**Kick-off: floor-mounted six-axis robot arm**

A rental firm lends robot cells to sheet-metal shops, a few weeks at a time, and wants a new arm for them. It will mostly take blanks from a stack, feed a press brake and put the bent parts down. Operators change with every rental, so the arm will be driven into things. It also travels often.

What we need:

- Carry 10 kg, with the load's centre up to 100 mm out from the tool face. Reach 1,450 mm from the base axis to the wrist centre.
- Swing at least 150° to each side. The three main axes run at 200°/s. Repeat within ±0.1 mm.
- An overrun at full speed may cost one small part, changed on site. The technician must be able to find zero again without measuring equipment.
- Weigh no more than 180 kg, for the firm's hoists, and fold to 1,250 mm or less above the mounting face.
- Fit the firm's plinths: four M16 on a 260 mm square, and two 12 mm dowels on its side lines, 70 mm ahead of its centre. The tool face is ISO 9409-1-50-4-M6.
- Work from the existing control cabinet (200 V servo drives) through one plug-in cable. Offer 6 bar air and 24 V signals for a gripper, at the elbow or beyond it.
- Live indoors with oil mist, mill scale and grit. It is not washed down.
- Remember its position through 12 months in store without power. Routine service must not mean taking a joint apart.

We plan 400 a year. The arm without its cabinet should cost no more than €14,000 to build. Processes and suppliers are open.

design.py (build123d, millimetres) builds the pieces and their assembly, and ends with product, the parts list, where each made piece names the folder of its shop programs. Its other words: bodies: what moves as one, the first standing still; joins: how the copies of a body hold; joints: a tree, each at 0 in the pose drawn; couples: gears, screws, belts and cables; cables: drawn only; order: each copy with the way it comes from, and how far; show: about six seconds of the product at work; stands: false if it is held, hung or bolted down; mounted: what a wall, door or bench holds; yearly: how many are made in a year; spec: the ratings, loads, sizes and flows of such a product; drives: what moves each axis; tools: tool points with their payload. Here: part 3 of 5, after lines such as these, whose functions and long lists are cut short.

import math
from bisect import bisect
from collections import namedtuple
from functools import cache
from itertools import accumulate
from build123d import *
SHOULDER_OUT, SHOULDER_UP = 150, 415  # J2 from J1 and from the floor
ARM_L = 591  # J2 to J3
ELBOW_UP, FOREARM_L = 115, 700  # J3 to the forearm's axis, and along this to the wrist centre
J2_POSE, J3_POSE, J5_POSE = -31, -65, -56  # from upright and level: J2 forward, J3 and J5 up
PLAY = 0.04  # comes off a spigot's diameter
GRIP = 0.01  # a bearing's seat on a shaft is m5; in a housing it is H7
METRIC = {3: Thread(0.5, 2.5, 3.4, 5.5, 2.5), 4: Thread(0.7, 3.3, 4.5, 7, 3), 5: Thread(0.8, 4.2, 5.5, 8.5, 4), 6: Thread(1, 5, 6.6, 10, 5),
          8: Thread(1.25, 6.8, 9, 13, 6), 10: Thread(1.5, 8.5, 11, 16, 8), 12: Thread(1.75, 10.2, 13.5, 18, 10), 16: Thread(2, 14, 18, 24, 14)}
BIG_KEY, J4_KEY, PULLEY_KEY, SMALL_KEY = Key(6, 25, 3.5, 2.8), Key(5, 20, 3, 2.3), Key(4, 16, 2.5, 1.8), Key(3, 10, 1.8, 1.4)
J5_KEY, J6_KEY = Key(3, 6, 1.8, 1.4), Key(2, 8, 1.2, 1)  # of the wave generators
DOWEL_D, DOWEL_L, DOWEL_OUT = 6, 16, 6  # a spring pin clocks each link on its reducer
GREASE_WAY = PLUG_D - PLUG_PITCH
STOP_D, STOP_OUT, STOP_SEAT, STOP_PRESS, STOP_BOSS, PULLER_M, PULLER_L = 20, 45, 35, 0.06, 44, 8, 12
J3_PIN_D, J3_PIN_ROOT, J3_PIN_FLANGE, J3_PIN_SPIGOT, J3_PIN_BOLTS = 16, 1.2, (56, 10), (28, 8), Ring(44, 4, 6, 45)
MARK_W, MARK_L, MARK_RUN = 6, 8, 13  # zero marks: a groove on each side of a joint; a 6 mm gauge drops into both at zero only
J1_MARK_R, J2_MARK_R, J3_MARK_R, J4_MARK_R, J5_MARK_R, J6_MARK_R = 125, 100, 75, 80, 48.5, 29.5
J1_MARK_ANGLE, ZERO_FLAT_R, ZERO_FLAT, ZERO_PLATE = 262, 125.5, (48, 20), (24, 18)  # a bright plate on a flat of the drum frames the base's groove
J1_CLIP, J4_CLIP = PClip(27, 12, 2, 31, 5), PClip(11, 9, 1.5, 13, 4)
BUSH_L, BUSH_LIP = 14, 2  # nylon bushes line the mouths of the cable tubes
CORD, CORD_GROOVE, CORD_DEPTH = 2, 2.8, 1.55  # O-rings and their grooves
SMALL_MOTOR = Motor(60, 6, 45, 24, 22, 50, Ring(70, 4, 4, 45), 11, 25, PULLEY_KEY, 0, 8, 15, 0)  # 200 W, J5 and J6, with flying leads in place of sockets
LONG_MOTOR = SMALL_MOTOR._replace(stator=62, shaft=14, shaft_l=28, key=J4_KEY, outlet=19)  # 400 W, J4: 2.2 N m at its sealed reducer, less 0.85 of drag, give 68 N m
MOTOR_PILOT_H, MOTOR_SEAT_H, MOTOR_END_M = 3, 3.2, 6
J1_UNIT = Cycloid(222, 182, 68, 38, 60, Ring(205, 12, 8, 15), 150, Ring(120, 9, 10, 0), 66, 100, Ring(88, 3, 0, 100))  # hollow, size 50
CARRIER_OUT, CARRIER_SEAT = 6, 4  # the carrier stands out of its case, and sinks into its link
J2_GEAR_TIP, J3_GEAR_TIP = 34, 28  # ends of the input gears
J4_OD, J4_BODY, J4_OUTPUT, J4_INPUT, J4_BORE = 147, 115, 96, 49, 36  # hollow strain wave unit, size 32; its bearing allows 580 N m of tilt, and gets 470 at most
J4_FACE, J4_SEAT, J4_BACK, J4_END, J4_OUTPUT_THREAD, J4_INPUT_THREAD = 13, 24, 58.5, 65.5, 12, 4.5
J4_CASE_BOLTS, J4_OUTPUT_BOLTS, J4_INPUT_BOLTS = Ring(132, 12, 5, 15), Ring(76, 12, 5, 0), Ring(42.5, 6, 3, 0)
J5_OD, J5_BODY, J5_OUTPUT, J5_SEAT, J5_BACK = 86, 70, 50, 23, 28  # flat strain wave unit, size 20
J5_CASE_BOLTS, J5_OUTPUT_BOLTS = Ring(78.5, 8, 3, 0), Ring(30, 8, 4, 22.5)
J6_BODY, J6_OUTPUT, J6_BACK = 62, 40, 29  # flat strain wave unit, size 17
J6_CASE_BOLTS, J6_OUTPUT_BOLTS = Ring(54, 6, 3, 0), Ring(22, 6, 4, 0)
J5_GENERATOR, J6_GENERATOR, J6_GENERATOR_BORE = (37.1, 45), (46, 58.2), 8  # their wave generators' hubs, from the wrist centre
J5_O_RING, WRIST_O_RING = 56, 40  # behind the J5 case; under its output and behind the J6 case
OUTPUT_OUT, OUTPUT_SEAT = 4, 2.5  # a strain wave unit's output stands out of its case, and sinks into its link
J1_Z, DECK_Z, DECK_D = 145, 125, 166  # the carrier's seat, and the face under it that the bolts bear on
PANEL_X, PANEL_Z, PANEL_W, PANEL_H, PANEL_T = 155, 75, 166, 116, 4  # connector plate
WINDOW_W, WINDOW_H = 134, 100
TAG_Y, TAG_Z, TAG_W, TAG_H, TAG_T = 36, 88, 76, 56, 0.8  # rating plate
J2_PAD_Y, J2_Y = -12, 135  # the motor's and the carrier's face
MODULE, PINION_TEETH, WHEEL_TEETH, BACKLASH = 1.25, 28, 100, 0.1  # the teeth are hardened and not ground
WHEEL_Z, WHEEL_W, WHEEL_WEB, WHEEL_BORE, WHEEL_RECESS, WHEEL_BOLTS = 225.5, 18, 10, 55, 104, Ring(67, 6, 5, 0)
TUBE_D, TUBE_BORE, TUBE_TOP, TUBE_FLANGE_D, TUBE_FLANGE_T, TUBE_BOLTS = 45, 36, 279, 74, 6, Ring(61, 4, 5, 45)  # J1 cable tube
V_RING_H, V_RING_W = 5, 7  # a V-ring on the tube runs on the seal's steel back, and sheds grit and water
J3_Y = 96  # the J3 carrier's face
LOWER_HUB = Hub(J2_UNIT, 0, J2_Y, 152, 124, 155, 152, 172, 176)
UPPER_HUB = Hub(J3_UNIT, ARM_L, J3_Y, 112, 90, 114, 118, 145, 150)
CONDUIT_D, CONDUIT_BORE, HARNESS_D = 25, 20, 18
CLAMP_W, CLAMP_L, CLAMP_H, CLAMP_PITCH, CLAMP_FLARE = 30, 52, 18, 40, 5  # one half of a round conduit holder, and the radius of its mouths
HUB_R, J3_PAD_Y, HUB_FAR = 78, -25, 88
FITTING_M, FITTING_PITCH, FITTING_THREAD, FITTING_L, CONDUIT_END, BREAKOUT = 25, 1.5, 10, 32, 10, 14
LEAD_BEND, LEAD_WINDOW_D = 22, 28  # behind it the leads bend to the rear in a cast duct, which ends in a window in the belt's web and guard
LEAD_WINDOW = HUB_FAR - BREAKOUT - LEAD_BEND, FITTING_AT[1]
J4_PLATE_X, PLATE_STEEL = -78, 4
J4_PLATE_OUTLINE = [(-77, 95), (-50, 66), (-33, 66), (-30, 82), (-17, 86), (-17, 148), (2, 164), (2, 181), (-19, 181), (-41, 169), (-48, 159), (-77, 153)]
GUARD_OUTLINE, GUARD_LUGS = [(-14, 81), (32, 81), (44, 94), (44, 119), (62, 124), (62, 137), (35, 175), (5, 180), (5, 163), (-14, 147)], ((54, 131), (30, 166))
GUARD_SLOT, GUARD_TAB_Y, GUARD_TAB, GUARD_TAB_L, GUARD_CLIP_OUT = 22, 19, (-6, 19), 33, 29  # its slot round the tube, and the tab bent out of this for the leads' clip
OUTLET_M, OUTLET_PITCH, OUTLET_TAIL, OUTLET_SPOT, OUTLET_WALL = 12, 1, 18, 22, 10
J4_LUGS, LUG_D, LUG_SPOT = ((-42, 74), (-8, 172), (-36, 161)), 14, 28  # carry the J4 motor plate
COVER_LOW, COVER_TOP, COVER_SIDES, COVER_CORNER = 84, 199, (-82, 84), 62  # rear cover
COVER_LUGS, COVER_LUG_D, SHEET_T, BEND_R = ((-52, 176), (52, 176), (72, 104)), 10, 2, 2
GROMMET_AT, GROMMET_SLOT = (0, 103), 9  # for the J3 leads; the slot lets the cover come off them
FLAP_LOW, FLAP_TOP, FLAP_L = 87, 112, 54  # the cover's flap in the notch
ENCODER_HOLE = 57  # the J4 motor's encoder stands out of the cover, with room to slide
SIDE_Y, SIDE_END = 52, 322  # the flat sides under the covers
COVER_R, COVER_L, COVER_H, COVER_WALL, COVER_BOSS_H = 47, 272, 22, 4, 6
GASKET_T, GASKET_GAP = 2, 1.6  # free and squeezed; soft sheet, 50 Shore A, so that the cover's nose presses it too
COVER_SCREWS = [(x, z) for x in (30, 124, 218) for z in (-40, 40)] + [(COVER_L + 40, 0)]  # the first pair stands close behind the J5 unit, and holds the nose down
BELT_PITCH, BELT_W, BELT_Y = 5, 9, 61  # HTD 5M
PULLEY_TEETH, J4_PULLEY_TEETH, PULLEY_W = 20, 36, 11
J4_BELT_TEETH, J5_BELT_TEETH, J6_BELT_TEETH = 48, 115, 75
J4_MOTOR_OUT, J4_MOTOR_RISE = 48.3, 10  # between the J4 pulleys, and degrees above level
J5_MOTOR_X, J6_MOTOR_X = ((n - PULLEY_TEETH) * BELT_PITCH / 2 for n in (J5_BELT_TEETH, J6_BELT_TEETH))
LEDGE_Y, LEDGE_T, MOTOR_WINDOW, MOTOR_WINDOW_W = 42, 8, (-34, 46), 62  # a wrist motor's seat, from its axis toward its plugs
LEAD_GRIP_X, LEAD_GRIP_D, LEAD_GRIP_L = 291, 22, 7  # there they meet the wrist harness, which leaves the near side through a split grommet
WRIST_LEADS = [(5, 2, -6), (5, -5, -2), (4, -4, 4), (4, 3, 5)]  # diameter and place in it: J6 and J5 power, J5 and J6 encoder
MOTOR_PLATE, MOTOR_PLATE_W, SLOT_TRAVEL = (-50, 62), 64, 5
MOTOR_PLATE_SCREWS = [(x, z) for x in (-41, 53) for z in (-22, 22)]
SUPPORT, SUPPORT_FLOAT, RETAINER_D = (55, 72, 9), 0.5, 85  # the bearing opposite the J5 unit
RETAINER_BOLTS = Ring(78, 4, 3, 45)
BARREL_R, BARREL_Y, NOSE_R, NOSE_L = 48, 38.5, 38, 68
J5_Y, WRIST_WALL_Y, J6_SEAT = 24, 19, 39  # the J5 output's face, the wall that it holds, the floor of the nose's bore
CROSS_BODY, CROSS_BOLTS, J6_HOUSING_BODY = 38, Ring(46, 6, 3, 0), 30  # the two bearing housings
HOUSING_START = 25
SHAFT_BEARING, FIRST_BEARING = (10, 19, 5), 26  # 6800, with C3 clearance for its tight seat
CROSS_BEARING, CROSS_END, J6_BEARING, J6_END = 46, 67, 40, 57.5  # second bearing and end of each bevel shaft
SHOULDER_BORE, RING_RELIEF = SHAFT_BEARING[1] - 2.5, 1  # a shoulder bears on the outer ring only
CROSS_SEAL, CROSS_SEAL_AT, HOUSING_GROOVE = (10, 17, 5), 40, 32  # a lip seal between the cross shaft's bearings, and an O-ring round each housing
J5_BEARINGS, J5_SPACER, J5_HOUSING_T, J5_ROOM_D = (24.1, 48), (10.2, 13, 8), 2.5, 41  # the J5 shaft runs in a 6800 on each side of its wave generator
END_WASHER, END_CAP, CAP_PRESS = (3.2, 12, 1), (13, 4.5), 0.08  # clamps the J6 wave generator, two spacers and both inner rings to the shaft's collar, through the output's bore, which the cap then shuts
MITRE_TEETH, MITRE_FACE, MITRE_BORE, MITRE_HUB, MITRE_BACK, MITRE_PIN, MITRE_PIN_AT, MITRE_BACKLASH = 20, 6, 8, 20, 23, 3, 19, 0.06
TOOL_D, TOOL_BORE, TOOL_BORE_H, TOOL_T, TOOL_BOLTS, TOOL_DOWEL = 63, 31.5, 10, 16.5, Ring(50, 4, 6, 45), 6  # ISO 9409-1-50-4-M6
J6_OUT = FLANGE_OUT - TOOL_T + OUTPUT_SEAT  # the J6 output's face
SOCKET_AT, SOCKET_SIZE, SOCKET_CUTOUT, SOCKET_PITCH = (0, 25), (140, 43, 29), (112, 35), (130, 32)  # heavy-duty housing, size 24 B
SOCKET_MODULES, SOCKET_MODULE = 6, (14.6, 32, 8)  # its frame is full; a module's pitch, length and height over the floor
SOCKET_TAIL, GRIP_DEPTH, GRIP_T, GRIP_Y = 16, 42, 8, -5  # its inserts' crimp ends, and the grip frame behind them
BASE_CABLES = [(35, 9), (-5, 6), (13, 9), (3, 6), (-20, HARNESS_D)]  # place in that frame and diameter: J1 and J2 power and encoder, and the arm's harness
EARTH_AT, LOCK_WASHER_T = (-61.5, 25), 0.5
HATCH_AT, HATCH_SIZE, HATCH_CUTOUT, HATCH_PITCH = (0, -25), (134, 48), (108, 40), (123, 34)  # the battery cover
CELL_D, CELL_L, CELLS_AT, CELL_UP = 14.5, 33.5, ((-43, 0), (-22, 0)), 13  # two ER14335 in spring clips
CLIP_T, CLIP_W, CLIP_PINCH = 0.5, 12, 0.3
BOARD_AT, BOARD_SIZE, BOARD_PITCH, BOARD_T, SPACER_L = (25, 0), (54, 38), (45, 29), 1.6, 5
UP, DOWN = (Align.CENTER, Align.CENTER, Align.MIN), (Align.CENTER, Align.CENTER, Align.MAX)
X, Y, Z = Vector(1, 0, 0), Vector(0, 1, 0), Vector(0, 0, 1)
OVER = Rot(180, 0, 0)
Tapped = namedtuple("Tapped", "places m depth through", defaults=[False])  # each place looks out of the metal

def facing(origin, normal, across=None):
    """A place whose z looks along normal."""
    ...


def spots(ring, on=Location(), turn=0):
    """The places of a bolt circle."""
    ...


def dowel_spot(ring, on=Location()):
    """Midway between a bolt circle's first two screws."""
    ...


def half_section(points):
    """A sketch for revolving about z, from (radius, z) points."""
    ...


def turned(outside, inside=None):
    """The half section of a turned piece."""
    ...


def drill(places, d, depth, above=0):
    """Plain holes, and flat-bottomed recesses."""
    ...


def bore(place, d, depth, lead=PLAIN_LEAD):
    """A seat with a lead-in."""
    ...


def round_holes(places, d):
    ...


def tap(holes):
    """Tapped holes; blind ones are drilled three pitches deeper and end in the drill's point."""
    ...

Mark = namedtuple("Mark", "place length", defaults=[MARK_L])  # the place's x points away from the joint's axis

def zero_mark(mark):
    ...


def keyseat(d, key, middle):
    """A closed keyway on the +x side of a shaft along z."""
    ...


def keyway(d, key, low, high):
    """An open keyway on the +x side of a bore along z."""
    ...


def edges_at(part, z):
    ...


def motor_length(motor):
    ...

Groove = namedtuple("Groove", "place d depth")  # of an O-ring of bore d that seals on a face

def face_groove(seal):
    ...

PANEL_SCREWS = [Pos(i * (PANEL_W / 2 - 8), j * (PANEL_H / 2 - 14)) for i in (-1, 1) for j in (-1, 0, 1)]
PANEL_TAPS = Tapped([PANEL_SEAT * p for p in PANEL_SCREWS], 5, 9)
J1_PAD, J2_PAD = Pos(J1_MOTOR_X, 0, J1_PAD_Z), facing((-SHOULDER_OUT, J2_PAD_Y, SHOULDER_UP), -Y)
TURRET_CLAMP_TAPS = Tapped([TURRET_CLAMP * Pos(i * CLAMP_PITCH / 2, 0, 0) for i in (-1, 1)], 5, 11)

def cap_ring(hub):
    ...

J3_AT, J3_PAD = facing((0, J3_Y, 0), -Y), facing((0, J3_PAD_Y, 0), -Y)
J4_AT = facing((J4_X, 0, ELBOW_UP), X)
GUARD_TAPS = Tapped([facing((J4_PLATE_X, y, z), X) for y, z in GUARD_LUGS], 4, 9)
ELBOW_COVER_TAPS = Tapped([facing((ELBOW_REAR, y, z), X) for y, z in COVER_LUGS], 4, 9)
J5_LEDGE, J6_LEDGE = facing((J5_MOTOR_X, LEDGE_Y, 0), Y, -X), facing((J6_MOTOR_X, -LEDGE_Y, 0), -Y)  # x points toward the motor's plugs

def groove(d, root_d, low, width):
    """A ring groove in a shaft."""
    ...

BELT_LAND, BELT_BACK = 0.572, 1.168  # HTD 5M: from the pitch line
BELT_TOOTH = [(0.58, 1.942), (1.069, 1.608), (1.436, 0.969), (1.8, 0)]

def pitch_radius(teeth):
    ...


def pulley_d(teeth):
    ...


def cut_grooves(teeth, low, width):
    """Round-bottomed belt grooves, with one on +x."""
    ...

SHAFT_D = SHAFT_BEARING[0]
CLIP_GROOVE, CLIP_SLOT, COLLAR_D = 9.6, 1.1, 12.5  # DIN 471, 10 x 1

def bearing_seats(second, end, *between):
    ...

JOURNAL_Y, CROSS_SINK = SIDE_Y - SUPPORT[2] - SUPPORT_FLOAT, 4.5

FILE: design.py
CROSS_HOUSING_STEPS = ([(CROSS_BODY - PLAY, HOUSING_START, BARREL_Y), (SUPPORT[0] + 4, BARREL_Y, JOURNAL_Y), (SUPPORT[0] + GRIP, JOURNAL_Y, SIDE_Y)],
                       bearing_seats(CROSS_BEARING, SIDE_Y, (CROSS_SEAL[1] - 3, CROSS_SEAL_AT - 3, CROSS_SEAL_AT), (CROSS_SEAL[1], CROSS_SEAL_AT, CROSS_BEARING)))
CROSS_HOLES = spots(CROSS_BOLTS, Pos(0, 0, SIDE_Y - CROSS_SINK))
J6_HOUSING_END = J6_OUT - J6_BACK
J6_HOUSING_STEPS = [(J6_HOUSING_BODY - PLAY, HOUSING_START, J6_SEAT), (J6_BODY - 0.4, J6_SEAT, J6_HOUSING_END)], bearing_seats(J6_BEARING, J6_HOUSING_END)
J6_HOUSING_HOLES = spots(J6_CASE_BOLTS, Pos(0, 0, J6_HOUSING_END))
J5_HOUSING_Y, J5_SHOULDER = J5_Y + J5_BACK, J5_BEARINGS[1] + SHAFT_BEARING[2]
J5_HOUSING_STEPS = ([(J5_ROOM_D - PLAY, J5_BEARINGS[1] - 1, J5_HOUSING_Y), (RETAINER_D, J5_HOUSING_Y, J5_HOUSING_Y + J5_HOUSING_T)],
                    [(SHAFT_BEARING[1], J5_BEARINGS[1] - 1, J5_SHOULDER), (SHOULDER_BORE, J5_SHOULDER, J5_HOUSING_Y + J5_HOUSING_T)])
J5_HOUSING_HOLES = spots(J5_CASE_BOLTS, Pos(0, 0, J5_HOUSING_Y + J5_HOUSING_T))


def make_cross_housing():
    with BuildPart() as housing:
        revolve(turned(*CROSS_HOUSING_STEPS), Axis.Z)
        groove(CROSS_BODY, CROSS_BODY - 2 * CORD_DEPTH, HOUSING_GROOVE, CORD_GROOVE)
        drill(CROSS_HOLES, 6, 0, above=CROSS_SINK)
        drill(CROSS_HOLES, METRIC[CROSS_BOLTS.m].clear, SIDE_Y - CROSS_SINK - BARREL_Y)
    return housing.part


def make_j6_housing():
    with BuildPart() as housing:
        revolve(turned(*J6_HOUSING_STEPS), Axis.Z)
        groove(J6_HOUSING_BODY, J6_HOUSING_BODY - 2 * CORD_DEPTH, HOUSING_GROOVE, CORD_GROOVE)
        drill(J6_HOUSING_HOLES, METRIC[J6_CASE_BOLTS.m].clear, J6_HOUSING_END - J6_SEAT)
    return housing.part


def make_j5_housing():
    with BuildPart() as housing:
        revolve(turned(*J5_HOUSING_STEPS), Axis.Z)
        drill(J5_HOUSING_HOLES, METRIC[J5_CASE_BOLTS.m].clear, J5_HOUSING_T)
    return housing.part


STOP_STEPS = [(STOP_D - 1, -STOP_SEAT, -STOP_SEAT), (STOP_D + STOP_PRESS, 2 - STOP_SEAT, STOP_OUT - 2), (STOP_D - 1, STOP_OUT, STOP_OUT)], None
PULLER_TAP = Tapped([Pos(0, 0, STOP_OUT)], PULLER_M, PULLER_L)
J3_PIN_STEPS = [(J3_PIN_SPIGOT[0] - PLAY / 2, -J3_PIN_SPIGOT[1], 0), (J3_PIN_FLANGE[0], 0, J3_PIN_FLANGE[1]), (J3_PIN_D, J3_PIN_FLANGE[1], J3_PIN_FLANGE[1] + STOP_OUT)], None
J3_PIN_HOLES = spots(J3_PIN_BOLTS, Pos(0, 0, J3_PIN_FLANGE[1]))


def make_stop_pin():  # plain, with no notch where it bends
    with BuildPart() as pin:
        revolve(turned(*STOP_STEPS), Axis.Z)
        tap(PULLER_TAP)
    return pin.part


def make_j3_stop_pin():
    with BuildPart() as pin:
        revolve(turned(*J3_PIN_STEPS), Axis.Z)
        fillet(min(edges_at(pin.part, J3_PIN_FLANGE[1]), key=lambda edge: edge.length), J3_PIN_ROOT)
        drill(J3_PIN_HOLES, METRIC[J3_PIN_BOLTS.m].clear, J3_PIN_FLANGE[1])
    return pin.part


TOOL_STEPS = [(TOOL_D, -TOOL_T, 0)], [(J6_OUTPUT, -TOOL_T, OUTPUT_SEAT - TOOL_T), (12, OUTPUT_SEAT - TOOL_T, -TOOL_BORE_H), (TOOL_BORE, -TOOL_BORE_H, 0)]
TOOL_HOLES, TOOL_TAPS = spots(J6_OUTPUT_BOLTS, Pos(0, 0, -TOOL_BORE_H)), Tapped(spots(TOOL_BOLTS), TOOL_BOLTS.m, 10)  # blind, so that a long screw can't reach the J6 case
TOOL_DOWEL_AT, TOOL_MARK = Pos(TOOL_BOLTS.pcd / 2, 0, 0), Mark(facing((-J6_MARK_R, 0, 0), Z, -X), TOOL_T + 1)


def make_tool_flange():  # its face is ISO 9409-1-50-4-M6
    with BuildPart() as flange:
        revolve(turned(*TOOL_STEPS), Axis.Z)
        drill(TOOL_HOLES, METRIC[J6_OUTPUT_BOLTS.m].clear, TOOL_T)
        drill([TOOL_DOWEL_AT], TOOL_DOWEL, TOOL_T)
        tap(TOOL_TAPS)
        zero_mark(TOOL_MARK)
    return flange.part


# ======== Pieces from sheet. Each flat is a sketch; holes to be tapped are drilled after cutting
def plate(flat, thickness, *tapped):
    with BuildPart() as sheet:
        extrude(flat, amount=thickness)
        for holes in tapped:
            tap(holes)
    return sheet.part


def corners(pitch, at=(0, 0), z=0):
    return [Pos(at[0] + i * pitch[0] / 2, at[1] + j * pitch[1] / 2, z) for i in (-1, 1) for j in (-1, 1)]


def hub_cap_flat(hub):
    with BuildSketch() as flat:
        Circle(hub.cap_d / 2)
        round_holes(spots(cap_ring(hub)), METRIC[4].clear)
    return flat.sketch


def make_shoulder_cap():
    return plate(hub_cap_flat(LOWER_HUB), SHEET_T)


def make_elbow_cap():
    return plate(hub_cap_flat(UPPER_HUB), SHEET_T)


def retainer_flat():
    with BuildSketch() as flat:
        Circle(RETAINER_D / 2)
        Circle(SUPPORT[1] / 2 - 2.5, mode=Mode.SUBTRACT)
        round_holes(spots(RETAINER_BOLTS), METRIC[RETAINER_BOLTS.m].clear)
    return flat.sketch


def make_bearing_retainer():
    return plate(retainer_flat(), SHEET_T)


def tag_flat():
    with BuildSketch() as flat:
        RectangleRounded(TAG_W, TAG_H, 3)
    return flat.sketch


def make_rating_plate():
    return plate(tag_flat(), TAG_T)


def zero_plate_flat():
    with BuildSketch() as flat:
        RectangleRounded(*ZERO_PLATE, 2)
        with Locations((0, ZERO_FLAT[1] / 2)):
            Rectangle(MARK_W + 1, MARK_L + 0.5, align=(Align.CENTER, Align.MAX), mode=Mode.SUBTRACT)
    return flat.sketch


def make_zero_plate():
    return plate(zero_plate_flat(), TAG_T)


def gasket_flat():
    with BuildSketch() as flat:
        SlotCenterToCenter(COVER_L, 2 * COVER_R)
        with BuildSketch(mode=Mode.SUBTRACT):
            SlotCenterToCenter(COVER_L, J5_OD + 1)
            with Locations(*[(x - COVER_L / 2, y) for x, y in COVER_SCREWS]):
                Circle(6, mode=Mode.SUBTRACT)
        round_holes([Pos(x - COVER_L / 2, y) for x, y in COVER_SCREWS], METRIC[4].clear)
    return flat.sketch


def make_cover_gasket():
    return plate(gasket_flat(), GASKET_T)


MOTOR_TAPS = Tapped(spots(SMALL_MOTOR.bolts, Pos(0, 0, PLATE_STEEL)), SMALL_MOTOR.bolts.m, PLATE_STEEL, True)
SLOT_W = METRIC[4].clear
J4_MOTOR_AT = Vector(0, ELBOW_UP) + Vector(-J4_MOTOR_OUT, 0).rotate(Axis.Z, -J4_MOTOR_RISE)  # y and z in the elbow


def wrist_motor_flat():
    with BuildSketch() as flat:
        with Locations((sum(MOTOR_PLATE) / 2, 0)):
            RectangleRounded(MOTOR_PLATE[1] - MOTOR_PLATE[0], MOTOR_PLATE_W, 6)
        Circle(SMALL_MOTOR.pilot / 2 + 0.15, mode=Mode.SUBTRACT)
        with Locations(*MOTOR_PLATE_SCREWS):
            SlotCenterToCenter(SLOT_TRAVEL, SLOT_W, mode=Mode.SUBTRACT)
    return flat.sketch


def make_wrist_motor_plate():  # slides in its slots to tighten the belt
    return plate(wrist_motor_flat(), PLATE_STEEL, MOTOR_TAPS)


def j4_motor_flat():
    with BuildSketch() as flat:
        Polygon(*[Vector(p) - J4_MOTOR_AT for p in J4_PLATE_OUTLINE], align=None)
        fillet(vertices(), 5)
        Circle(SMALL_MOTOR.pilot / 2 + 0.15, mode=Mode.SUBTRACT)
        with Locations(*[Vector(p) - J4_MOTOR_AT for p in J4_LUGS]):
            SlotCenterToCenter(SLOT_TRAVEL - 1, SLOT_W, rotation=-J4_MOTOR_RISE, mode=Mode.SUBTRACT)
    return flat.sketch


def make_j4_motor_plate():  # slides in its slots to tighten the belt, and leaves the driven pulley in view
    return plate(j4_motor_flat(), PLATE_STEEL, MOTOR_TAPS)

GUARD_CLIP_TAP = Tapped([facing((GUARD_TAB_Y - BEND_R - SHEET_T, ELBOW_UP + J4_CLIP.reach, GUARD_CLIP_OUT), -X, -Y)], J4_CLIP.m, SHEET_T, True)


def belt_guard_flat():
    """Without its tab, in the elbow's y and z."""
    with BuildSketch() as flat:
        Polygon(*GUARD_OUTLINE, align=None)
        fillet(vertices(), 3)
        with Locations((GUARD_TAB_Y + SHEET_T, ELBOW_UP)):
            RectangleRounded(60, 2 * GUARD_SLOT, 1, align=(Align.MAX, Align.CENTER), mode=Mode.SUBTRACT)
        with Locations((GUARD_TAB_Y, ELBOW_UP + GUARD_TAB[0])):
            Rectangle(SHEET_T, GUARD_TAB[1] - GUARD_TAB[0], align=(Align.MIN, Align.MIN))
        round_holes([Pos(p) for p in GUARD_LUGS], METRIC[GUARD_TAPS.m].clear)
        round_holes([Pos(LEAD_WINDOW)], LEAD_WINDOW_D + 2)
    return flat.sketch


def make_belt_guard():  # goes on over the J4 pulley once the belt is seated and tight
    outer = BEND_R + SHEET_T
    with BuildPart() as guard:
        extrude(belt_guard_flat(), amount=SHEET_T)
        with BuildSketch(Plane.XZ.offset(-ELBOW_UP - GUARD_TAB[1])):
            with Locations((GUARD_TAB_Y, outer)):
                Circle(outer)
                Circle(BEND_R, mode=Mode.SUBTRACT)
                Rectangle(outer, outer, align=(Align.MAX, Align.MAX), mode=Mode.INTERSECT)
            with Locations((GUARD_TAB_Y - BEND_R, outer)):
                Rectangle(SHEET_T, GUARD_TAB_L, align=(Align.MAX, Align.MIN))
        extrude(amount=GUARD_TAB[1] - GUARD_TAB[0])
        tap(GUARD_CLIP_TAP)
    return guard.part


SOCKET_TAPS = Tapped(corners(SOCKET_PITCH, SOCKET_AT, PANEL_T), 4, PANEL_T, True)
CLIP_TAPS = Tapped([Pos(*spot, PANEL_T) for spot in CELLS_AT], 3, PANEL_T, True)
BOARD_TAPS = Tapped(corners(BOARD_PITCH, BOARD_AT, PANEL_T), 3, PANEL_T, True)
HATCH_TAPS = Tapped(corners(HATCH_PITCH, HATCH_AT, PANEL_T), 4, PANEL_T, True)
EARTH_TAP = Tapped([Pos(*EARTH_AT, PANEL_T)], 4, PANEL_T, True)


def connector_flat():
    with BuildSketch() as flat:
        RectangleRounded(PANEL_W, PANEL_H, 5)
        with Locations(SOCKET_AT):
            RectangleRounded(*SOCKET_CUTOUT, 2, mode=Mode.SUBTRACT)
        with Locations(HATCH_AT):
            RectangleRounded(*HATCH_CUTOUT, 1, mode=Mode.SUBTRACT)
        round_holes(PANEL_SCREWS, METRIC[PANEL_TAPS.m].clear)
    return flat.sketch


def make_connector_plate():
    return plate(connector_flat(), PANEL_T, SOCKET_TAPS, HATCH_TAPS, EARTH_TAP)


def panel_gasket_flat():
    with BuildSketch() as flat:
        RectangleRounded(PANEL_W, PANEL_H, 5)
        RectangleRounded(WINDOW_W, WINDOW_H, 10, mode=Mode.SUBTRACT)
        round_holes(PANEL_SCREWS, METRIC[PANEL_TAPS.m].clear)
    return flat.sketch


def make_panel_gasket():
    return plate(panel_gasket_flat(), GASKET_T)


def battery_cover_flat():
    with BuildSketch() as flat:
        RectangleRounded(*HATCH_SIZE, 5)
        round_holes(corners(HATCH_PITCH), METRIC[HATCH_TAPS.m].clear)
    return flat.sketch


def make_battery_cover():  # comes off with the cells and their board, while the socket stays in place
    return plate(battery_cover_flat(), PANEL_T, CLIP_TAPS, BOARD_TAPS)


def battery_gasket_flat():
    with BuildSketch() as flat:
        RectangleRounded(*HATCH_SIZE, 5)
        RectangleRounded(*HATCH_CUTOUT, 1, mode=Mode.SUBTRACT)
        round_holes(corners(HATCH_PITCH), METRIC[HATCH_TAPS.m].clear)
    return flat.sketch


def make_battery_gasket():
    return plate(battery_gasket_flat(), GASKET_T)


def elbow_cover_flat():
    """The cover's back, in the elbow's y and z."""
    with BuildSketch() as flat:
        with Locations((COVER_SIDES[0], COVER_LOW)):
            Rectangle(COVER_SIDES[1] - COVER_SIDES[0], COVER_TOP - COVER_LOW, align=(Align.MIN, Align.MIN))
        fillet(vertices().group_by(Axis.Y)[-1], COVER_CORNER)
        fillet(vertices().group_by(Axis.Y)[0], 2)
        round_holes([Pos(p) for p in COVER_LUGS], METRIC[ELBOW_COVER_TAPS.m].clear)
        round_holes([Pos(GROMMET_AT)], RUBBER_GROMMET_HOLE)
        with Locations(GROMMET_AT):
            Rectangle(GROMMET_SLOT, GROMMET_AT[1] - COVER_LOW, align=(Align.CENTER, Align.MAX), mode=Mode.SUBTRACT)
        round_holes([Pos(J4_MOTOR_AT)], ENCODER_HOLE)
    return flat.sketch


def make_elbow_cover():
    edge, outer = COVER_SIDES[0], BEND_R + SHEET_T
    with BuildPart() as cover:
        extrude(elbow_cover_flat(), amount=SHEET_T)
        with BuildSketch(Plane.XZ.offset(-FLAP_TOP)):  # the flap guards the notch under the J4 motor
            with Locations((edge, -BEND_R)):
                Circle(outer)
                Circle(BEND_R, mode=Mode.SUBTRACT)
                Rectangle(outer, outer, align=(Align.MAX, Align.MIN), mode=Mode.INTERSECT)
            with Locations((edge - BEND_R, -BEND_R)):
                Rectangle(SHEET_T, FLAP_L, align=(Align.MAX, Align.MAX))
        extrude(amount=FLAP_TOP - FLAP_LOW)
    return cover.part


def make_battery_board():  # joins the two cells through diodes
    with BuildPart() as board:
        with BuildSketch():
            Rectangle(*BOARD_SIZE)
            round_holes(corners(BOARD_PITCH), 3.2)
        extrude(amount=BOARD_T)
    return board.part


# ======== Bought units. Servo motors: stator frame, brake, encoder and rotor; the sockets look toward +x
def motor_section(motor, inset=0):
    """A square frame with a channel for the driver at each corner."""
    reach = motor.bolts.pcd / 2 / math.sqrt(2) - METRIC[motor.bolts.m].head / 2 - 1.5
    with BuildSketch() as frame:
        Rectangle(motor.frame - 2 * inset, motor.frame - 2 * inset)
        with PolarLocations(0, 4):
            with Locations((reach, reach)):
                RectangleRounded(motor.frame, motor.frame, motor.frame / 14, align=(Align.MIN, Align.MIN), mode=Mode.SUBTRACT)
    return frame.sketch


def power_socket_at(motor):
    """The mouth of the power and brake socket."""
    return Vector(motor.frame / 2 + motor.socket, 0, -motor.flange - motor.stator + 0.75 * motor.socket)


def encoder_socket_at(motor):
    return Vector(0.43 * motor.frame + 0.9 * motor.socket, 0, motor.outlet - motor_length(motor))


def motor_socket(motor, mouth, d, length):
    with Locations(facing(mouth, X)):
        Cylinder(d * (0.42 if motor.collar else 0.5), length + 2, align=DOWN)
        if motor.collar:
            Cylinder(d / 2, length * 0.45, align=DOWN)  # the plug's coupling ring


@cache
def motor_stator(motor):
    back = -motor.flange - motor.stator
    with BuildPart() as frame:
        with BuildSketch():
            Rectangle(motor.frame, motor.frame)
            chamfer(vertices(), motor.frame / 20)
        extrude(amount=-motor.flange)
        extrude(Pos(0, 0, back) * motor_section(motor), amount=motor.stator)
        revolve(turned([(motor.pilot - PLAY, -1, MOTOR_PILOT_H)]), Axis.Z)
        motor_socket(motor, power_socket_at(motor), motor.socket, motor.socket)
        drill(spots(motor.bolts), METRIC[motor.bolts.m].clear, motor.flange)
        drill([Pos(0, 0, -motor.flange)], 0.52 * motor.frame + 1, motor.stator)
        drill([Pos(0, 0, MOTOR_PILOT_H)], journal(motor) + 0.1, motor.flange + MOTOR_PILOT_H)
    return frame.part


def journal(motor):
    return motor.shaft + (5 if motor.collar else 1)


@cache
def motor_brake(motor):
    front = -motor.flange - motor.stator
    with BuildPart() as brake:
        extrude(Pos(0, 0, front) * motor_section(motor, 1), amount=-motor.brake)
        drill([Pos(0, 0, front)], 0.62 * motor.frame + 1, 7)  # the disc turns in here, between the spring plate and the stator's end shield
        drill([Pos(0, 0, front)], motor.shaft + 0.1, motor.brake)
    return brake.part


@cache
def motor_encoder(motor):
    end = -motor_length(motor)
    with BuildPart() as encoder:
        with Locations((0, 0, end)):
            Cylinder(0.43 * motor.frame, motor.encoder, align=UP)
        fillet(encoder.edges().group_by(Axis.Z)[0], motor.frame / 20)
        motor_socket(motor, encoder_socket_at(motor), 0.7 * motor.socket, 0.9 * motor.socket)
        drill([Pos(0, 0, end + motor.encoder)], 0.4 * motor.frame + 1, motor.encoder / 2)
    return encoder.part


def motor_key(motor):
    """The shaft's diameter, its key, and that one's middle."""
    return motor.shaft, motor.key, motor.shaft_l - 3 - motor.key.length / 2


@cache
def motor_rotor(motor):
    back, collar = -motor.flange - motor.stator, motor.collar or MOTOR_PILOT_H
    disc = back - motor.brake - motor.encoder / 2 + 1
    with BuildPart() as rotor:  # from the back: code disc, shaft, brake disc, magnets, journal, shaft end
        revolve(turned([(0.4 * motor.frame, disc, disc + 3), (motor.shaft, disc + 3, back - 6.5), (0.62 * motor.frame, back - 6.5, back - 0.5),
                        (0.52 * motor.frame, back - 0.5, -motor.flange - 0.5), (journal(motor), -motor.flange - 0.5, collar),
                        (motor.shaft - PLAY / 2, collar, motor.shaft_l)]), Axis.Z)
        keyseat(*motor_key(motor))
        if motor.collar:
            drill([Pos(0, 0, motor.shaft_l)], MOTOR_END_M, 16)
    return rotor.part


# Cycloidal reducers: the case, the carrier on its two angular-contact bearings, and the input
def case_groove_z(unit):
    return unit.seat + 3


@cache
def cycloid_case(unit):
    bearing, lid = unit.carrier + 0.9, unit.length - 1.6
    back = [(bearing, 44, lid), (unit.bore, lid, unit.length)] if unit is J1_UNIT else [(bearing, 44, unit.length)]
    with BuildPart() as case:
        revolve(turned([(unit.pilot - 1, CARRIER_OUT, unit.face), (unit.od, unit.face, unit.seat), (unit.pilot - PLAY, unit.seat, unit.length)],
                       [(bearing, CARRIER_OUT, 24), (bearing - 8, 24, 44), *back]), Axis.Z)
        groove(unit.pilot, unit.pilot - 2 * CORD_DEPTH, case_groove_z(unit), CORD_GROOVE)
        drill(spots(unit.case, Pos(0, 0, unit.seat)), METRIC[unit.case.m].clear, unit.seat - unit.face)
        drill(spots(unit.ways, Pos(0, 0, unit.length)), GREASE_WAY, unit.length)
    return case.part


@cache
def cycloid_carrier(unit):
    inside = [(TUBE_D + 2, 0, 25), (unit.bore, 25, unit.length - 2)] if unit is J1_UNIT else [(unit.bore, 0, unit.length - 2)]
    with BuildPart() as carrier:
        revolve(turned([(unit.carrier - PLAY, 0, 23.6), (unit.carrier - 8, 23.6, 44.4), (unit.carrier - PLAY, 44.4, unit.length - 2)], inside), Axis.Z)
        drill(spots(unit.bolts, OVER), unit.bolts.m, 20)
        drill([dowel_spot(unit.bolts, OVER)], DOWEL_D, DOWEL_OUT + 2)
        drill(spots(unit.ways, Pos(0, 0, unit.length)), GREASE_WAY, unit.length)
    return carrier.part


def make_j1_reducer_input():
    seat = WHEEL_Z - J1_Z
    with BuildPart() as sleeve:
        revolve(turned([(J1_UNIT.bore - 0.9, 25.4, J1_UNIT.length + 0.4), (WHEEL_BOLTS.pcd + 11, J1_UNIT.length + 0.4, seat), (WHEEL_BORE - PLAY, seat, seat + 5)],
                       [(TUBE_D + 3, 25.4, seat + 5)]), Axis.Z)
        drill(spots(WHEEL_BOLTS, Pos(0, 0, seat)), WHEEL_BOLTS.m, 10)
    return sleeve.part


J2_GEAR_L, J3_GEAR_L = J2_Y - J2_PAD_Y - J2_GEAR_TIP, J3_Y - J3_PAD_Y - J3_GEAR_TIP


def input_gear(motor, unit, tip):
    """Comes with its reducer, bored for the motor's shaft; in the motor's coordinates."""
    floor = motor.shaft_l + 0.5
    with BuildPart() as gear:
        revolve(turned([(38, motor.collar, floor + 11), (unit.bore - 0.9, floor + 11, tip)],
                       [(motor.shaft, motor.collar, floor), (METRIC[MOTOR_END_M].clear, floor, tip)]), Axis.Z)
        keyway(motor.shaft, BIG_KEY, motor.collar, floor)
    return gear.part


# Strain wave units: the case, the output on its crossed roller bearing, and the wave generator
def make_j4_reducer_case():
    with BuildPart() as case:
        revolve(turned([(J4_BODY - 1, OUTPUT_OUT, J4_FACE), (J4_OD, J4_FACE, J4_SEAT), (J4_BODY - PLAY, J4_SEAT, J4_BACK)],
                       [(J4_OUTPUT + 0.9, OUTPUT_OUT, 19), (J4_BORE + 6.9, 19, J4_BACK)]), Axis.Z)
        drill(spots(J4_CASE_BOLTS, Pos(0, 0, J4_SEAT)), METRIC[J4_CASE_BOLTS.m].clear, J4_SEAT - J4_FACE)
    return case.part


def wave_output(d, length, ring, inside, thread=8):
    with BuildPart() as output:
        revolve(turned([(d - PLAY, 0, length)], [(inside, 0, length)]), Axis.Z)
        drill(spots(ring, OVER), ring.m, thread)
    return output.part


def make_j4_reducer_input():
    with BuildPart() as shaft:
        revolve(turned([(J4_BORE + 6, 1, J4_BACK + 0.4), (J4_INPUT - PLAY, J4_BACK + 0.4, J4_END)], [(J4_BORE, 1, J4_END)]), Axis.Z)
        drill(spots(J4_INPUT_BOLTS, Pos(0, 0, J4_END)), J4_INPUT_BOLTS.m, J4_INPUT_THREAD)
    return shaft.part


def make_j5_reducer_case():
    with BuildPart() as case:
        revolve(turned([(J5_BODY - PLAY, OUTPUT_OUT, J5_SEAT), (J5_OD, J5_SEAT, J5_BACK)], [(J5_OUTPUT + 0.9, OUTPUT_OUT, 13), (J5_ROOM_D, 13, J5_BACK)]), Axis.Z)
        drill(spots(J5_CASE_BOLTS, Pos(0, 0, J5_BACK)), METRIC[J5_CASE_BOLTS.m].clear, J5_BACK - J5_SEAT)
        face_groove(Groove(Pos(0, 0, J5_BACK), J5_O_RING, CORD_DEPTH))
    return case.part


def make_j5_reducer_input():  # like the J6 one, measured from the wrist centre
    with BuildPart() as generator:
        revolve(turned([(J5_ROOM_D - 0.9, *J5_GENERATOR)], [(SHAFT_D, *J5_GENERATOR)]), Axis.Z)
        keyway(SHAFT_D, J5_KEY, *J5_GENERATOR)
    return generator.part


J6_SINK = 3.5


def make_j6_reducer_case():
    with BuildPart() as case:
        revolve(turned([(J6_BODY - PLAY, OUTPUT_OUT, J6_BACK)], [(J6_OUTPUT + 0.9, OUTPUT_OUT, 12), (34, 12, J6_BACK)]), Axis.Z)
        drill(spots(J6_CASE_BOLTS, Pos(0, 0, J6_BACK)), METRIC[J6_CASE_BOLTS.m].clear, J6_BACK)
        drill(spots(J6_CASE_BOLTS, Pos(0, 0, OUTPUT_OUT) * OVER), 6, J6_SINK)
        face_groove(Groove(Pos(0, 0, J6_BACK), WRIST_O_RING, CORD_DEPTH))
    return case.part


def make_j6_reducer_input():
    (low, high), end = J6_GENERATOR, J6_OUT - 12
    with BuildPart() as generator:
        revolve(turned([(33.1, low, end)], [(J6_GENERATOR_BORE, low, high), (END_WASHER[1] + 1, high, end)]), Axis.Z)
        keyway(J6_GENERATOR_BORE, J6_KEY, low, high)
    return generator.part


def make_mitre_gear():
    """The apex is the origin, a tooth lies on +x; the hub is drilled for a cross pin."""
    r, slant = MODULE * MITRE_TEETH / 2, math.sqrt(0.5)
    cone = r / slant
    toe, virtual = 1 - MITRE_FACE / cone, 2 * cone / MODULE
    on_back = lambda rise, scale=1.0: ((r + rise * slant) * scale, (r - rise * slant) * scale)
    involute = lambda at: math.tan(a := math.acos(min(cone * math.cos(math.radians(20)) / at, 1))) - a
    half_gap = lambda at: (math.pi / 2 + MITRE_BACKLASH / MODULE) / virtual - involute(cone) + involute(at)
    flank = [(at * math.cos(half_gap(at)) - cone, at * math.sin(half_gap(at))) for at in (cone + k * MODULE for k in (-1.25, -0.6, 0, 0.6, 1.2))]
    gap = [(rise, -w) for rise, w in flank] + flank[::-1]
    with BuildPart() as one:
        loft([Face(Wire.make_polygon([(on_back(rise, k)[0], w * k, on_back(rise, k)[1]) for rise, w in gap])) for k in (toe - 0.1, 1.1)], ruled=True)
    with BuildPart() as gear:
        heel, inner = on_back(-1.8 * MODULE), on_back(-1.8 * MODULE, toe)
        revolve(half_section([(MITRE_BORE / 2, inner[1]), inner, on_back(MODULE, toe), on_back(MODULE), heel, (MITRE_HUB / 2, heel[1]),
                              (MITRE_HUB / 2, MITRE_BACK), (MITRE_BORE / 2, MITRE_BACK)]), Axis.Z)
        with PolarLocations(0, MITRE_TEETH, 180 / MITRE_TEETH):
            add(one.part, mode=Mode.SUBTRACT)
        drill([facing((MITRE_HUB, 0, MITRE_PIN_AT), X)], MITRE_PIN, 2 * MITRE_HUB)
    return gear.part


# Belts run from a motor pulley at the origin to the driven pulley on +x
Belt = namedtuple("Belt", "teeth driven span")
J4_BELT, J5_BELT, J6_BELT = Belt(J4_BELT_TEETH, J4_PULLEY_TEETH, J4_MOTOR_OUT), Belt(J5_BELT_TEETH, PULLEY_TEETH, J5_MOTOR_X), Belt(J6_BELT_TEETH, PULLEY_TEETH, J6_MOTOR_X)
BELT_RISE, MOTOR_PULLEY_HUB, MOTOR_PULLEY_RIM, MOTOR_PULLEY_FACE = BELT_Y - LEDGE_Y, 7, 1.2, 10.6


def belt_geometry(belt):
    r1, r2 = pitch_radius(PULLEY_TEETH), pitch_radius(belt.driven)
    lean = math.asin((r1 - r2) / belt.span)
    return r1, r2, lean, belt.span * math.cos(lean)


def groove_angles(belt):
    """Where a belt tooth lies on the motor pulley and on the driven one, in degrees."""
    r1, r2, lean, run = belt_geometry(belt)
    top = math.pi / 2 - lean
    return math.degrees(top + BELT_PITCH / 2 / r1), math.degrees(top - (BELT_PITCH / 2 - run) % BELT_PITCH / r2)


def timing_belt(belt):
    r1, r2, lean, run = belt_geometry(belt)

    def point(s, h):  # s along the loop, h outside the pitch line
        wrap = r2 * (math.pi - 2 * lean)
        if s < run:
            return (r1 + h) * math.sin(lean) + s * math.cos(lean), (r1 + h) * math.cos(lean) - s * math.sin(lean)
        if (s := s - run) < wrap:
            return belt.span + (r2 + h) * math.sin(lean + s / r2), (r2 + h) * math.cos(lean + s / r2)
        if (s := s - wrap) < run:
            return belt.span + (r2 + h) * math.sin(lean) - s * math.cos(lean), -(r2 + h) * math.cos(lean) - s * math.sin(lean)
        return (r1 + h) * math.sin(lean - (s - run) / r1), -(r1 + h) * math.cos(lean - (s - run) / r1)

    tooth = [(-u, depth) for u, depth in BELT_TOOTH[::-1]] + BELT_TOOTH
    inside = [point((k + 0.5) * BELT_PITCH + u, -BELT_LAND - depth) for k in range(belt.teeth) for u, depth in tooth]
    first, second = point(0, BELT_BACK), point(run, BELT_BACK)
    with BuildPart() as loop:
        with BuildLine() as back:
            Line(first, second)
            ThreePointArc(second, (belt.span + r2 + BELT_BACK, 0), (second[0], -second[1]))
            Line((second[0], -second[1]), (first[0], -first[1]))
            ThreePointArc((first[0], -first[1]), (-r1 - BELT_BACK, 0), first)
        extrude(Face(back.wire(), [Wire.make_polygon(inside)]).moved(Pos(0, 0, -BELT_W / 2)), amount=BELT_W, dir=Z)
    return loop.part


MOTOR_PULLEY_Z = BELT_RISE - MOTOR_PULLEY_FACE / 2 - MOTOR_PULLEY_RIM - MOTOR_PULLEY_HUB
SET_SCREW_L = 6


def pulley_taps(motor):
    """The mouths of the two threads in a motor pulley's hub."""
    return [Rot(0, 0, a) * facing((motor.shaft / 2 + SET_SCREW_L, 0, MOTOR_PULLEY_HUB / 2), X) for a in (0, 90)]


def pulley_screws(motor):
    """One on the key, one on the shaft."""
    on_key, on_shaft = pulley_taps(motor)
    return on_key * Pos(0, 0, motor.key.w - motor.key.in_shaft), on_shaft


def motor_pulley(motor):
    low = MOTOR_PULLEY_HUB + MOTOR_PULLEY_RIM
    high = low + MOTOR_PULLEY_FACE
    with BuildPart() as pulley:
        Cylinder(motor.shaft / 2 + SET_SCREW_L, MOTOR_PULLEY_HUB, align=UP)
        with Locations((0, 0, low)):
            Cylinder(pulley_d(PULLEY_TEETH) / 2, MOTOR_PULLEY_FACE, align=UP)
        cut_grooves(PULLEY_TEETH, low, MOTOR_PULLEY_FACE)
        with Locations((0, 0, MOTOR_PULLEY_HUB), (0, 0, high)):
            Cylinder(18, MOTOR_PULLEY_RIM, align=UP)
        Hole(motor.shaft / 2)
        keyway(motor.shaft, motor.key, 0, high + MOTOR_PULLEY_RIM)
        drill(pulley_taps(motor), 4, SET_SCREW_L + 2)
    return pulley.part


# ======== Standard parts
def hexagon_socket(top, across, depth):
    with BuildSketch(Plane.XY.offset(top)) as hexagon:
        RegularPolygon(across / 2, 6, major_radius=False)
    extrude(hexagon.sketch, amount=-depth, mode=Mode.SUBTRACT)


def shank(m, length):
    tip = min(0.12 * m, 0.6)
    return [(0, -length), (m / 2 - tip, -length), (m / 2, tip - length), (m / 2, 0)]


@cache
def cap_screw(m, length):  # ISO 4762
    r = METRIC[m].head / 2
    with BuildPart() as screw:
        revolve(half_section(shank(m, length) + [(r, 0), (r, 0.9 * m), (r - 0.09 * m, m), (0, m)]), Axis.Z)
        hexagon_socket(m, METRIC[m].key, 0.55 * m)
    return screw.part


@cache
def button_screw(m, length):  # ISO 7380
    with BuildPart() as screw:
        revolve(half_section(shank(m, length) + [(0.95 * m, 0), (0.95 * m, 0.08 * m), (0.86 * m, 0.22 * m), (0.39 * m, 0.55 * m), (0, 0.55 * m)]), Axis.Z)
        hexagon_socket(0.55 * m, (m + 1) / 2, 0.33 * m)
    return screw.part


@cache
def set_screw(m, length, key):  # ISO 4026, and the DIN 906 plug
    with BuildPart() as screw:
        revolve(half_section(shank(m, length) + [(0, 0)]), Axis.Z)
        hexagon_socket(0, key, 0.4 * length)
    return screw.part


@cache
def sleeve(inside, outside, length):
    with BuildPart() as ring:
        Cylinder(outside / 2, length, align=UP)
        if inside:
            Hole(inside / 2)
    return ring.part


def j6_spacer(inside, low, high):  # its ends are ground square
    return Pos(0, 0, low) * sleeve(inside, COLLAR_D, high - low)


def spring_pin(d, length):  # ISO 8752, as it sits in its hole
    with BuildPart() as pin:
        Cylinder(d / 2, length, align=UP)
        chamfer(pin.edges().filter_by(GeomType.CIRCLE), d / 10)
        Hole(0.3 * d)
        Box(0.12 * d, d, length, align=(Align.CENTER, Align.MAX, Align.MIN), mode=Mode.SUBTRACT)
    return pin.part


def parallel_key(key):
    with BuildPart() as bar:
        with BuildSketch():
            SlotOverall(key.length, key.w)
        extrude(amount=key.w)
    return bar.part


def key_at(d, key, middle):
    return facing((d / 2 - key.in_shaft, 0, middle), X, Z)


def o_ring(bore_d):
    with BuildPart() as ring:
        Torus(bore_d / 2 + CORD / 2, CORD / 2)
    return ring.part


def stretched_ring(d):
    """As it lies on the root of its groove, in a spigot of diameter d."""
    return o_ring(d - 2 * CORD_DEPTH)


def bearing_rings(d, outside, width):
    split = d + (outside - d) * 0.322
    return sleeve(d, split, width), sleeve(split + 0.1, outside, width)


def make_circlip():
    inner = CLIP_GROOVE / 2
    with BuildPart() as ring:
        with BuildSketch():
            with Locations((0, 0.36)):
                Circle(inner + 1.44)
            with Locations((0, -0.6 * inner)):
                Rectangle(8.4, 8.1, align=(Align.CENTER, Align.MAX))
            Circle(inner + 3.3, mode=Mode.INTERSECT)
            Circle(inner, mode=Mode.SUBTRACT)
            Rectangle(2.4, 12, align=(Align.CENTER, Align.MAX), mode=Mode.SUBTRACT)
            round_holes([Pos(-2.7, -6), Pos(2.7, -6)], 1.5)
        extrude(amount=1)
    return ring.part


def lip_seal(d, outside, width, dust_lip=False):  # its lip looks toward +z
    r, room = d / 2, (outside - d) / 2
    case = [(0.93, 0), (1, 0.1), (1, 0.9), (0.93, 1), (0.76, 1), (0.72, 0.95), (0.72, 0.28)]
    lip = [(0.3, 0.28), (0.25, 0.42), (0.3, 0.56), (0.42, 0.66), (0.36, 0.88), (0.3, 0.95), (0.23, 0.95), (-0.02, 0.72), (0.205, 0.28), *[(0, 0.1), (0.03, 0.03), (0.21, 0.1)] * dust_lip, (0.22, 0)]
    with BuildPart() as seal:
        revolve(half_section([(r + a * room, b * width) for a, b in case] + [(r + a * width, b * width) for a, b in lip]), Axis.Z)
    return seal.part


def make_v_ring():  # its bore is stretched onto the tube, and its lip is folded against the face under it
    outline = [(-0.15, 0.25), (0.3, 0.17), (0.92, -0.02), (1, 0.07), (0.34, 0.36), (0.84, 0.46), (0.84, 1), (-0.15, 1)]
    with BuildPart() as ring:
        revolve(half_section([(TUBE_D / 2 + a * V_RING_H, b * V_RING_W) for a, b in outline]), Axis.Z)
    return ring.part


def make_conduit_holder():  # one half; a rib in its bore takes a corrugation, so that the conduit is held lengthwise, stays round and can turn
    with BuildPart() as half:
        with BuildSketch(Plane.XZ):
            with Locations((0, CLAMP_H)):
                RectangleRounded(CLAMP_L, 2 * CLAMP_H, 1.5)
                Circle(CONDUIT_D / 2, mode=Mode.SUBTRACT)
        extrude(amount=CLAMP_W / 2, both=True)
        fillet(half.edges().filter_by(GeomType.CIRCLE).group_by(SortBy.RADIUS)[-1], CLAMP_FLARE)
        split(bisect_by=Plane.XY.offset(CLAMP_H), keep=Keep.BOTTOM)
        drill([Pos(i * CLAMP_PITCH / 2, 0, CLAMP_H) for i in (-1, 1)], METRIC[TURRET_CLAMP_TAPS.m].clear, CLAMP_H)
    return half.part


def p_clip(clip):  # its screw is on z, the bundle runs along y
    r = clip.d / 2 + clip.t
    with BuildPart() as band:
        with BuildSketch(Plane.XZ):
            with Locations((-clip.w / 2, 0)):
                Rectangle(clip.reach + clip.w / 2, clip.t, align=(Align.MIN, Align.MIN))
            with Locations((clip.reach, r)):
                Circle(r)
                Circle(clip.d / 2, mode=Mode.SUBTRACT)
        extrude(amount=clip.w / 2, both=True)
        drill([Pos(0, 0, clip.t)], METRIC[clip.m].clear, clip.t)
    return band.part


def end_bush(tube_bore, inside):  # its rounded lip stands on the tube's end
    with BuildPart() as bush:
        revolve(turned([(tube_bore, -BUSH_L, 0), (tube_bore + 4, 0, BUSH_LIP)]), Axis.Z)
        Hole(inside / 2)
        fillet(min(edges_at(bush.part, BUSH_LIP), key=lambda edge: edge.length), BUSH_LIP)
    return bush.part


def in_line_plugs(d, length):  # plug and socket, mated, with the locking ring between them
    with BuildPart() as pair:
        revolve(turned([(d - 2, 0, 0.35 * length), (d, 0.35 * length, 0.65 * length), (d - 2, 0.65 * length, length)]), Axis.Z)
    return pair.part


def hexagon(across, height):
    with BuildSketch() as outline:
        RegularPolygon(across / 2, 6, major_radius=False)
    extrude(outline.sketch, amount=height)


def gripper_outlet(d, length, mouth):  # screws into the casting, and takes its line from below
    with BuildPart() as outlet:
        revolve(turned([(OUTLET_M, -OUTLET_TAIL, 0), (d, 0, length)]), Axis.Z)
        hexagon(15, 6)
        bore(Pos(0, 0, length), mouth, length - 2)
    return outlet.part


def make_lead_grip():  # slit to each hole, so that leads go in with their plugs on
    with BuildPart() as grip:
        revolve(turned([(LEAD_GRIP_D + 0.4, -LEAD_GRIP_L, 0), (LEAD_GRIP_D + 4, 0, 1.5)]), Axis.Z)
        for d, x, y in WRIST_LEADS:
            with Locations((x, y)):
                Hole(d / 2)
    return grip.part


def make_base_socket():  # takes a size 24 B hood
    length, width, height = SOCKET_SIZE
    with BuildPart() as socket:
        with BuildSketch():
            RectangleRounded(length, width, 4)
            round_holes(corners(SOCKET_PITCH), METRIC[4].clear)
        extrude(amount=4)
        with BuildSketch():
            RectangleRounded(length - 20, width, 4)
        extrude(amount=height)
        with BuildSketch(Plane.XY.offset(height)):  # the mouth, keyed by one cut corner
            Rectangle(SOCKET_CUTOUT[0] + 2, SOCKET_CUTOUT[1])
            chamfer(vertices()[0], 6)
        extrude(amount=-12, mode=Mode.SUBTRACT)
        with Locations((0, 0, height - 12)):  # the modules, without their contacts
            with GridLocations(SOCKET_MODULE[0], 0, SOCKET_MODULES, 1):
                Box(SOCKET_MODULE[0] - 1, *SOCKET_MODULE[1:], align=UP)
        Box(SOCKET_CUTOUT[0] - 4, SOCKET_CUTOUT[1] - 3, SOCKET_TAIL, align=DOWN)
        with Locations(*[(i * (SOCKET_CUTOUT[0] / 2 - 3), GRIP_Y, -SOCKET_TAIL) for i in (-1, 1)]):  # the grip frame takes the cables' pull
            Box(2, 12, GRIP_DEPTH - SOCKET_TAIL, align=DOWN)
        with BuildSketch(Plane.XY.offset(-GRIP_DEPTH)):
            with Locations((0, GRIP_Y)):
                Rectangle(SOCKET_CUTOUT[0] - 4, HARNESS_D + 6)
            for x, d in BASE_CABLES:
                round_holes([Pos(x, GRIP_Y)], d)
        extrude(amount=GRIP_T)
        with Locations(*[(0, j * width / 2, height - 12) for j in (-1, 1)]):  # pegs of the locking lever
            Cylinder(3, 8, rotation=(90, 0, 0))
    return socket.part


def make_cell_clip():  # drawn as it is before the cell spreads it
    r = (CELL_D - CLIP_PINCH) / 2
    with BuildPart() as clip:
        with BuildSketch(Plane.XZ):
            with Locations((0, CELL_UP)):
                Circle(r + CLIP_T)
            Rectangle(r + 2 * CLIP_T, CELL_UP, align=(Align.CENTER, Align.MIN))
            with Locations((0, CELL_UP)):
                Circle(r, mode=Mode.SUBTRACT)
            with Locations((0, CLIP_T)):
                Rectangle(r, CELL_UP, align=(Align.CENTER, Align.MIN), mode=Mode.SUBTRACT)
            Rectangle(3 * r, CELL_UP + 0.45 * r, align=(Align.CENTER, Align.MIN), mode=Mode.INTERSECT)
        extrude(amount=CLIP_W / 2, both=True)
        drill([Pos(0, 0, CLIP_T)], METRIC[CLIP_TAPS.m].clear, CLIP_T)
    return clip.part


def make_conduit_fitting():  # its claws lock into the conduit's corrugations
    with BuildPart() as fitting:
        revolve(turned([(FITTING_M, -FITTING_THREAD, 0), (CONDUIT_D + 7, 0, FITTING_L)]), Axis.Z)
        with BuildSketch():
            RegularPolygon(16.5, 6, major_radius=False)
        extrude(amount=7)
        drill([Pos(0, 0, FITTING_L)], CONDUIT_BORE, FITTING_L + FITTING_THREAD)
        drill([Pos(0, 0, FITTING_L)], CONDUIT_D, FITTING_L - CONDUIT_END)
    return fitting.part


# Catalogue parts, to their data sheets
RUBBER_GROMMET_HOLE = 20  # hole in the panel
RUBBER_GROMMET_T = 2  # panel thickness
RUBBER_GROMMET_BORE = 15  # bore, for the cable
RUBBER_GROMMET_OD = 25  # flange diameter
RUBBER_GROMMET_F = 2  # flange thickness, each side
RUBBER_GROMMET_H = 6  # height over all
RUBBER_GROMMET_SKIN = 0  # skin that closes the bore at the outer face, 0 if open


def make_rubber_grommet_grommet():
    with BuildPart() as grommet:
        with Locations((0, 0, RUBBER_GROMMET_F / 2), (0, 0, -RUBBER_GROMMET_T - RUBBER_GROMMET_F / 2)):
            Cylinder(RUBBER_GROMMET_OD / 2, RUBBER_GROMMET_F)
        fillet(grommet.edges(), 0.4 * RUBBER_GROMMET_F)
        with Locations((0, 0, -RUBBER_GROMMET_T / 2)):
            Cylinder(RUBBER_GROMMET_HOLE / 2, RUBBER_GROMMET_T)  # the groove that the panel sits in
        with Locations((0, 0, RUBBER_GROMMET_F - RUBBER_GROMMET_SKIN)):
            Cylinder(RUBBER_GROMMET_BORE / 2, RUBBER_GROMMET_H - RUBBER_GROMMET_SKIN, align=(Align.CENTER, Align.CENTER, Align.MAX), mode=Mode.SUBTRACT)
        rims = grommet.edges().filter_by(GeomType.CIRCLE).filter_by(lambda e: abs(e.radius - RUBBER_GROMMET_BORE / 2) < 0.01).sort_by(Axis.Z)
        fillet(rims[:1] if RUBBER_GROMMET_SKIN else rims, 0.2 * RUBBER_GROMMET_F)
    return grommet.part


RING_TERMINAL_BARE_HOLE = 4.3  # hole in the palm
RING_TERMINAL_BARE_B = 8  # palm width
RING_TERMINAL_BARE_T = 1.6  # palm thickness
RING_TERMINAL_BARE_L = 18  # length overall
RING_TERMINAL_BARE_TUBE = 4.2  # tube diameter
RING_TERMINAL_BARE_INNER = 2.6  # tube bore
RING_TERMINAL_BARE_BARREL = 7  # tube length for the crimp


def make_ring_terminal_bare_lug():
    end = RING_TERMINAL_BARE_L - RING_TERMINAL_BARE_B / 2
    with BuildPart() as lug:
        with BuildSketch():
            Circle(RING_TERMINAL_BARE_B / 2)
            with Locations((RING_TERMINAL_BARE_B / 4, 0)):
                Rectangle(RING_TERMINAL_BARE_B / 2 + 0.2, RING_TERMINAL_BARE_B)
            Circle(RING_TERMINAL_BARE_HOLE / 2, mode=Mode.SUBTRACT)
        extrude(amount=RING_TERMINAL_BARE_T)
        with BuildSketch(Plane.YZ.offset(RING_TERMINAL_BARE_B / 2)):  # the flat palm opens into the tube
            with Locations((0, RING_TERMINAL_BARE_T / 2)):
                RectangleRounded(RING_TERMINAL_BARE_B, RING_TERMINAL_BARE_T, 0.2 * RING_TERMINAL_BARE_T)
        with BuildSketch(Plane.YZ.offset(end - RING_TERMINAL_BARE_BARREL)):
            with Locations((0, RING_TERMINAL_BARE_TUBE / 2)):
                RectangleRounded(RING_TERMINAL_BARE_TUBE, RING_TERMINAL_BARE_TUBE, RING_TERMINAL_BARE_TUBE / 2 - 0.02)  # as good as round
        loft()
        with BuildSketch(Plane.YZ.offset(end - RING_TERMINAL_BARE_BARREL)):
            with Locations((0, RING_TERMINAL_BARE_TUBE / 2)):
                Circle(RING_TERMINAL_BARE_TUBE / 2)
        extrude(amount=RING_TERMINAL_BARE_BARREL)
        with BuildSketch(Plane.YZ.offset(end)):
            with Locations((0, RING_TERMINAL_BARE_TUBE / 2)):
                Circle(RING_TERMINAL_BARE_INNER / 2)
        extrude(amount=-RING_TERMINAL_BARE_BARREL, mode=Mode.SUBTRACT)
        with Locations((end - RING_TERMINAL_BARE_BARREL + 1.3, 0, RING_TERMINAL_BARE_TUBE)):
            Cylinder(0.8, RING_TERMINAL_BARE_TUBE, mode=Mode.SUBTRACT)  # to see that the wire is home
    return lug.part

# ======== Where everything stands
UPPER_ARM = Pos(-SHOULDER_OUT, 0, SHOULDER_UP) * Rot(0, -J2_POSE, 0)
ELBOW = UPPER_ARM * Pos(0, 0, ARM_L) * Rot(0, J3_POSE, 0)
FOREARM = ELBOW * Pos(-FOREARM_L, 0, ELBOW_UP)
WRIST_TURN = 90 + J5_POSE
WRIST = FOREARM * Rot(0, WRIST_TURN, 0)

J1_MOTOR, J2_MOTOR, J3_MOTOR = J1_PAD * OVER * Rot(0, 0, 90), J2_PAD * OVER * Rot(0, 0, 90), ELBOW * J3_PAD * OVER
J4_PLATE = ELBOW * facing((J4_PLATE_X, *tuple(J4_MOTOR_AT)[:2]), X)
J4_SHAFT = J4_PLATE * Pos(0, 0, PLATE_STEEL) * OVER
J4_MOTOR, J5_MOTOR, J6_MOTOR = J4_SHAFT * Rot(0, 0, -90), FOREARM * J5_LEDGE, FOREARM * J6_LEDGE
BIG_MOTORS, SMALL_MOTORS, BELT_MOTORS = (J1_MOTOR, J2_MOTOR), (J5_MOTOR, J6_MOTOR), (LONG_MOTOR, SMALL_MOTOR, SMALL_MOTOR)
J1_ROTOR = J1_PAD * OVER * Rot(0, 0, 180 / PINION_TEETH)
BELTS = J4_BELT, J5_BELT, J6_BELT
BELTS_AT = [at * Pos(0, 0, BELT_RISE) for at in (J4_SHAFT * Rot(0, 0, J4_MOTOR_RISE), J5_MOTOR, J6_MOTOR * Rot(0, 0, 180))]
BELT_ROTORS = [at * Pos(0, 0, -BELT_RISE) * Rot(0, 0, groove_angles(belt)[0]) for at, belt in zip(BELTS_AT, BELTS)]
DRIVEN = [at * Pos(belt.span, 0, 0) * Rot(0, 0, groove_angles(belt)[1]) for at, belt in zip(BELTS_AT, BELTS)]  # the driven pulleys' middles
J4_PULLEY = DRIVEN[0] * OVER * Pos(0, 0, -PULLEY_W / 2)
J4_UNIT_AT, J4_FLANGE = ELBOW * J4_AT, ELBOW * J4_AT * OVER
J5_SHAFT, CROSS_SHAFT = (at * Pos(0, 0, -BELT_Y) for at in DRIVEN[1:])
CROSS_AT, J6_AT = WRIST * facing((0, 0, 0), -Y), WRIST * OVER  # the two bevel axes, from the wrist centre outward
CROSS_TURN = Plane(CROSS_SHAFT).x_dir.get_signed_angle(Plane(J6_AT).z_dir, Plane(CROSS_AT).z_dir)
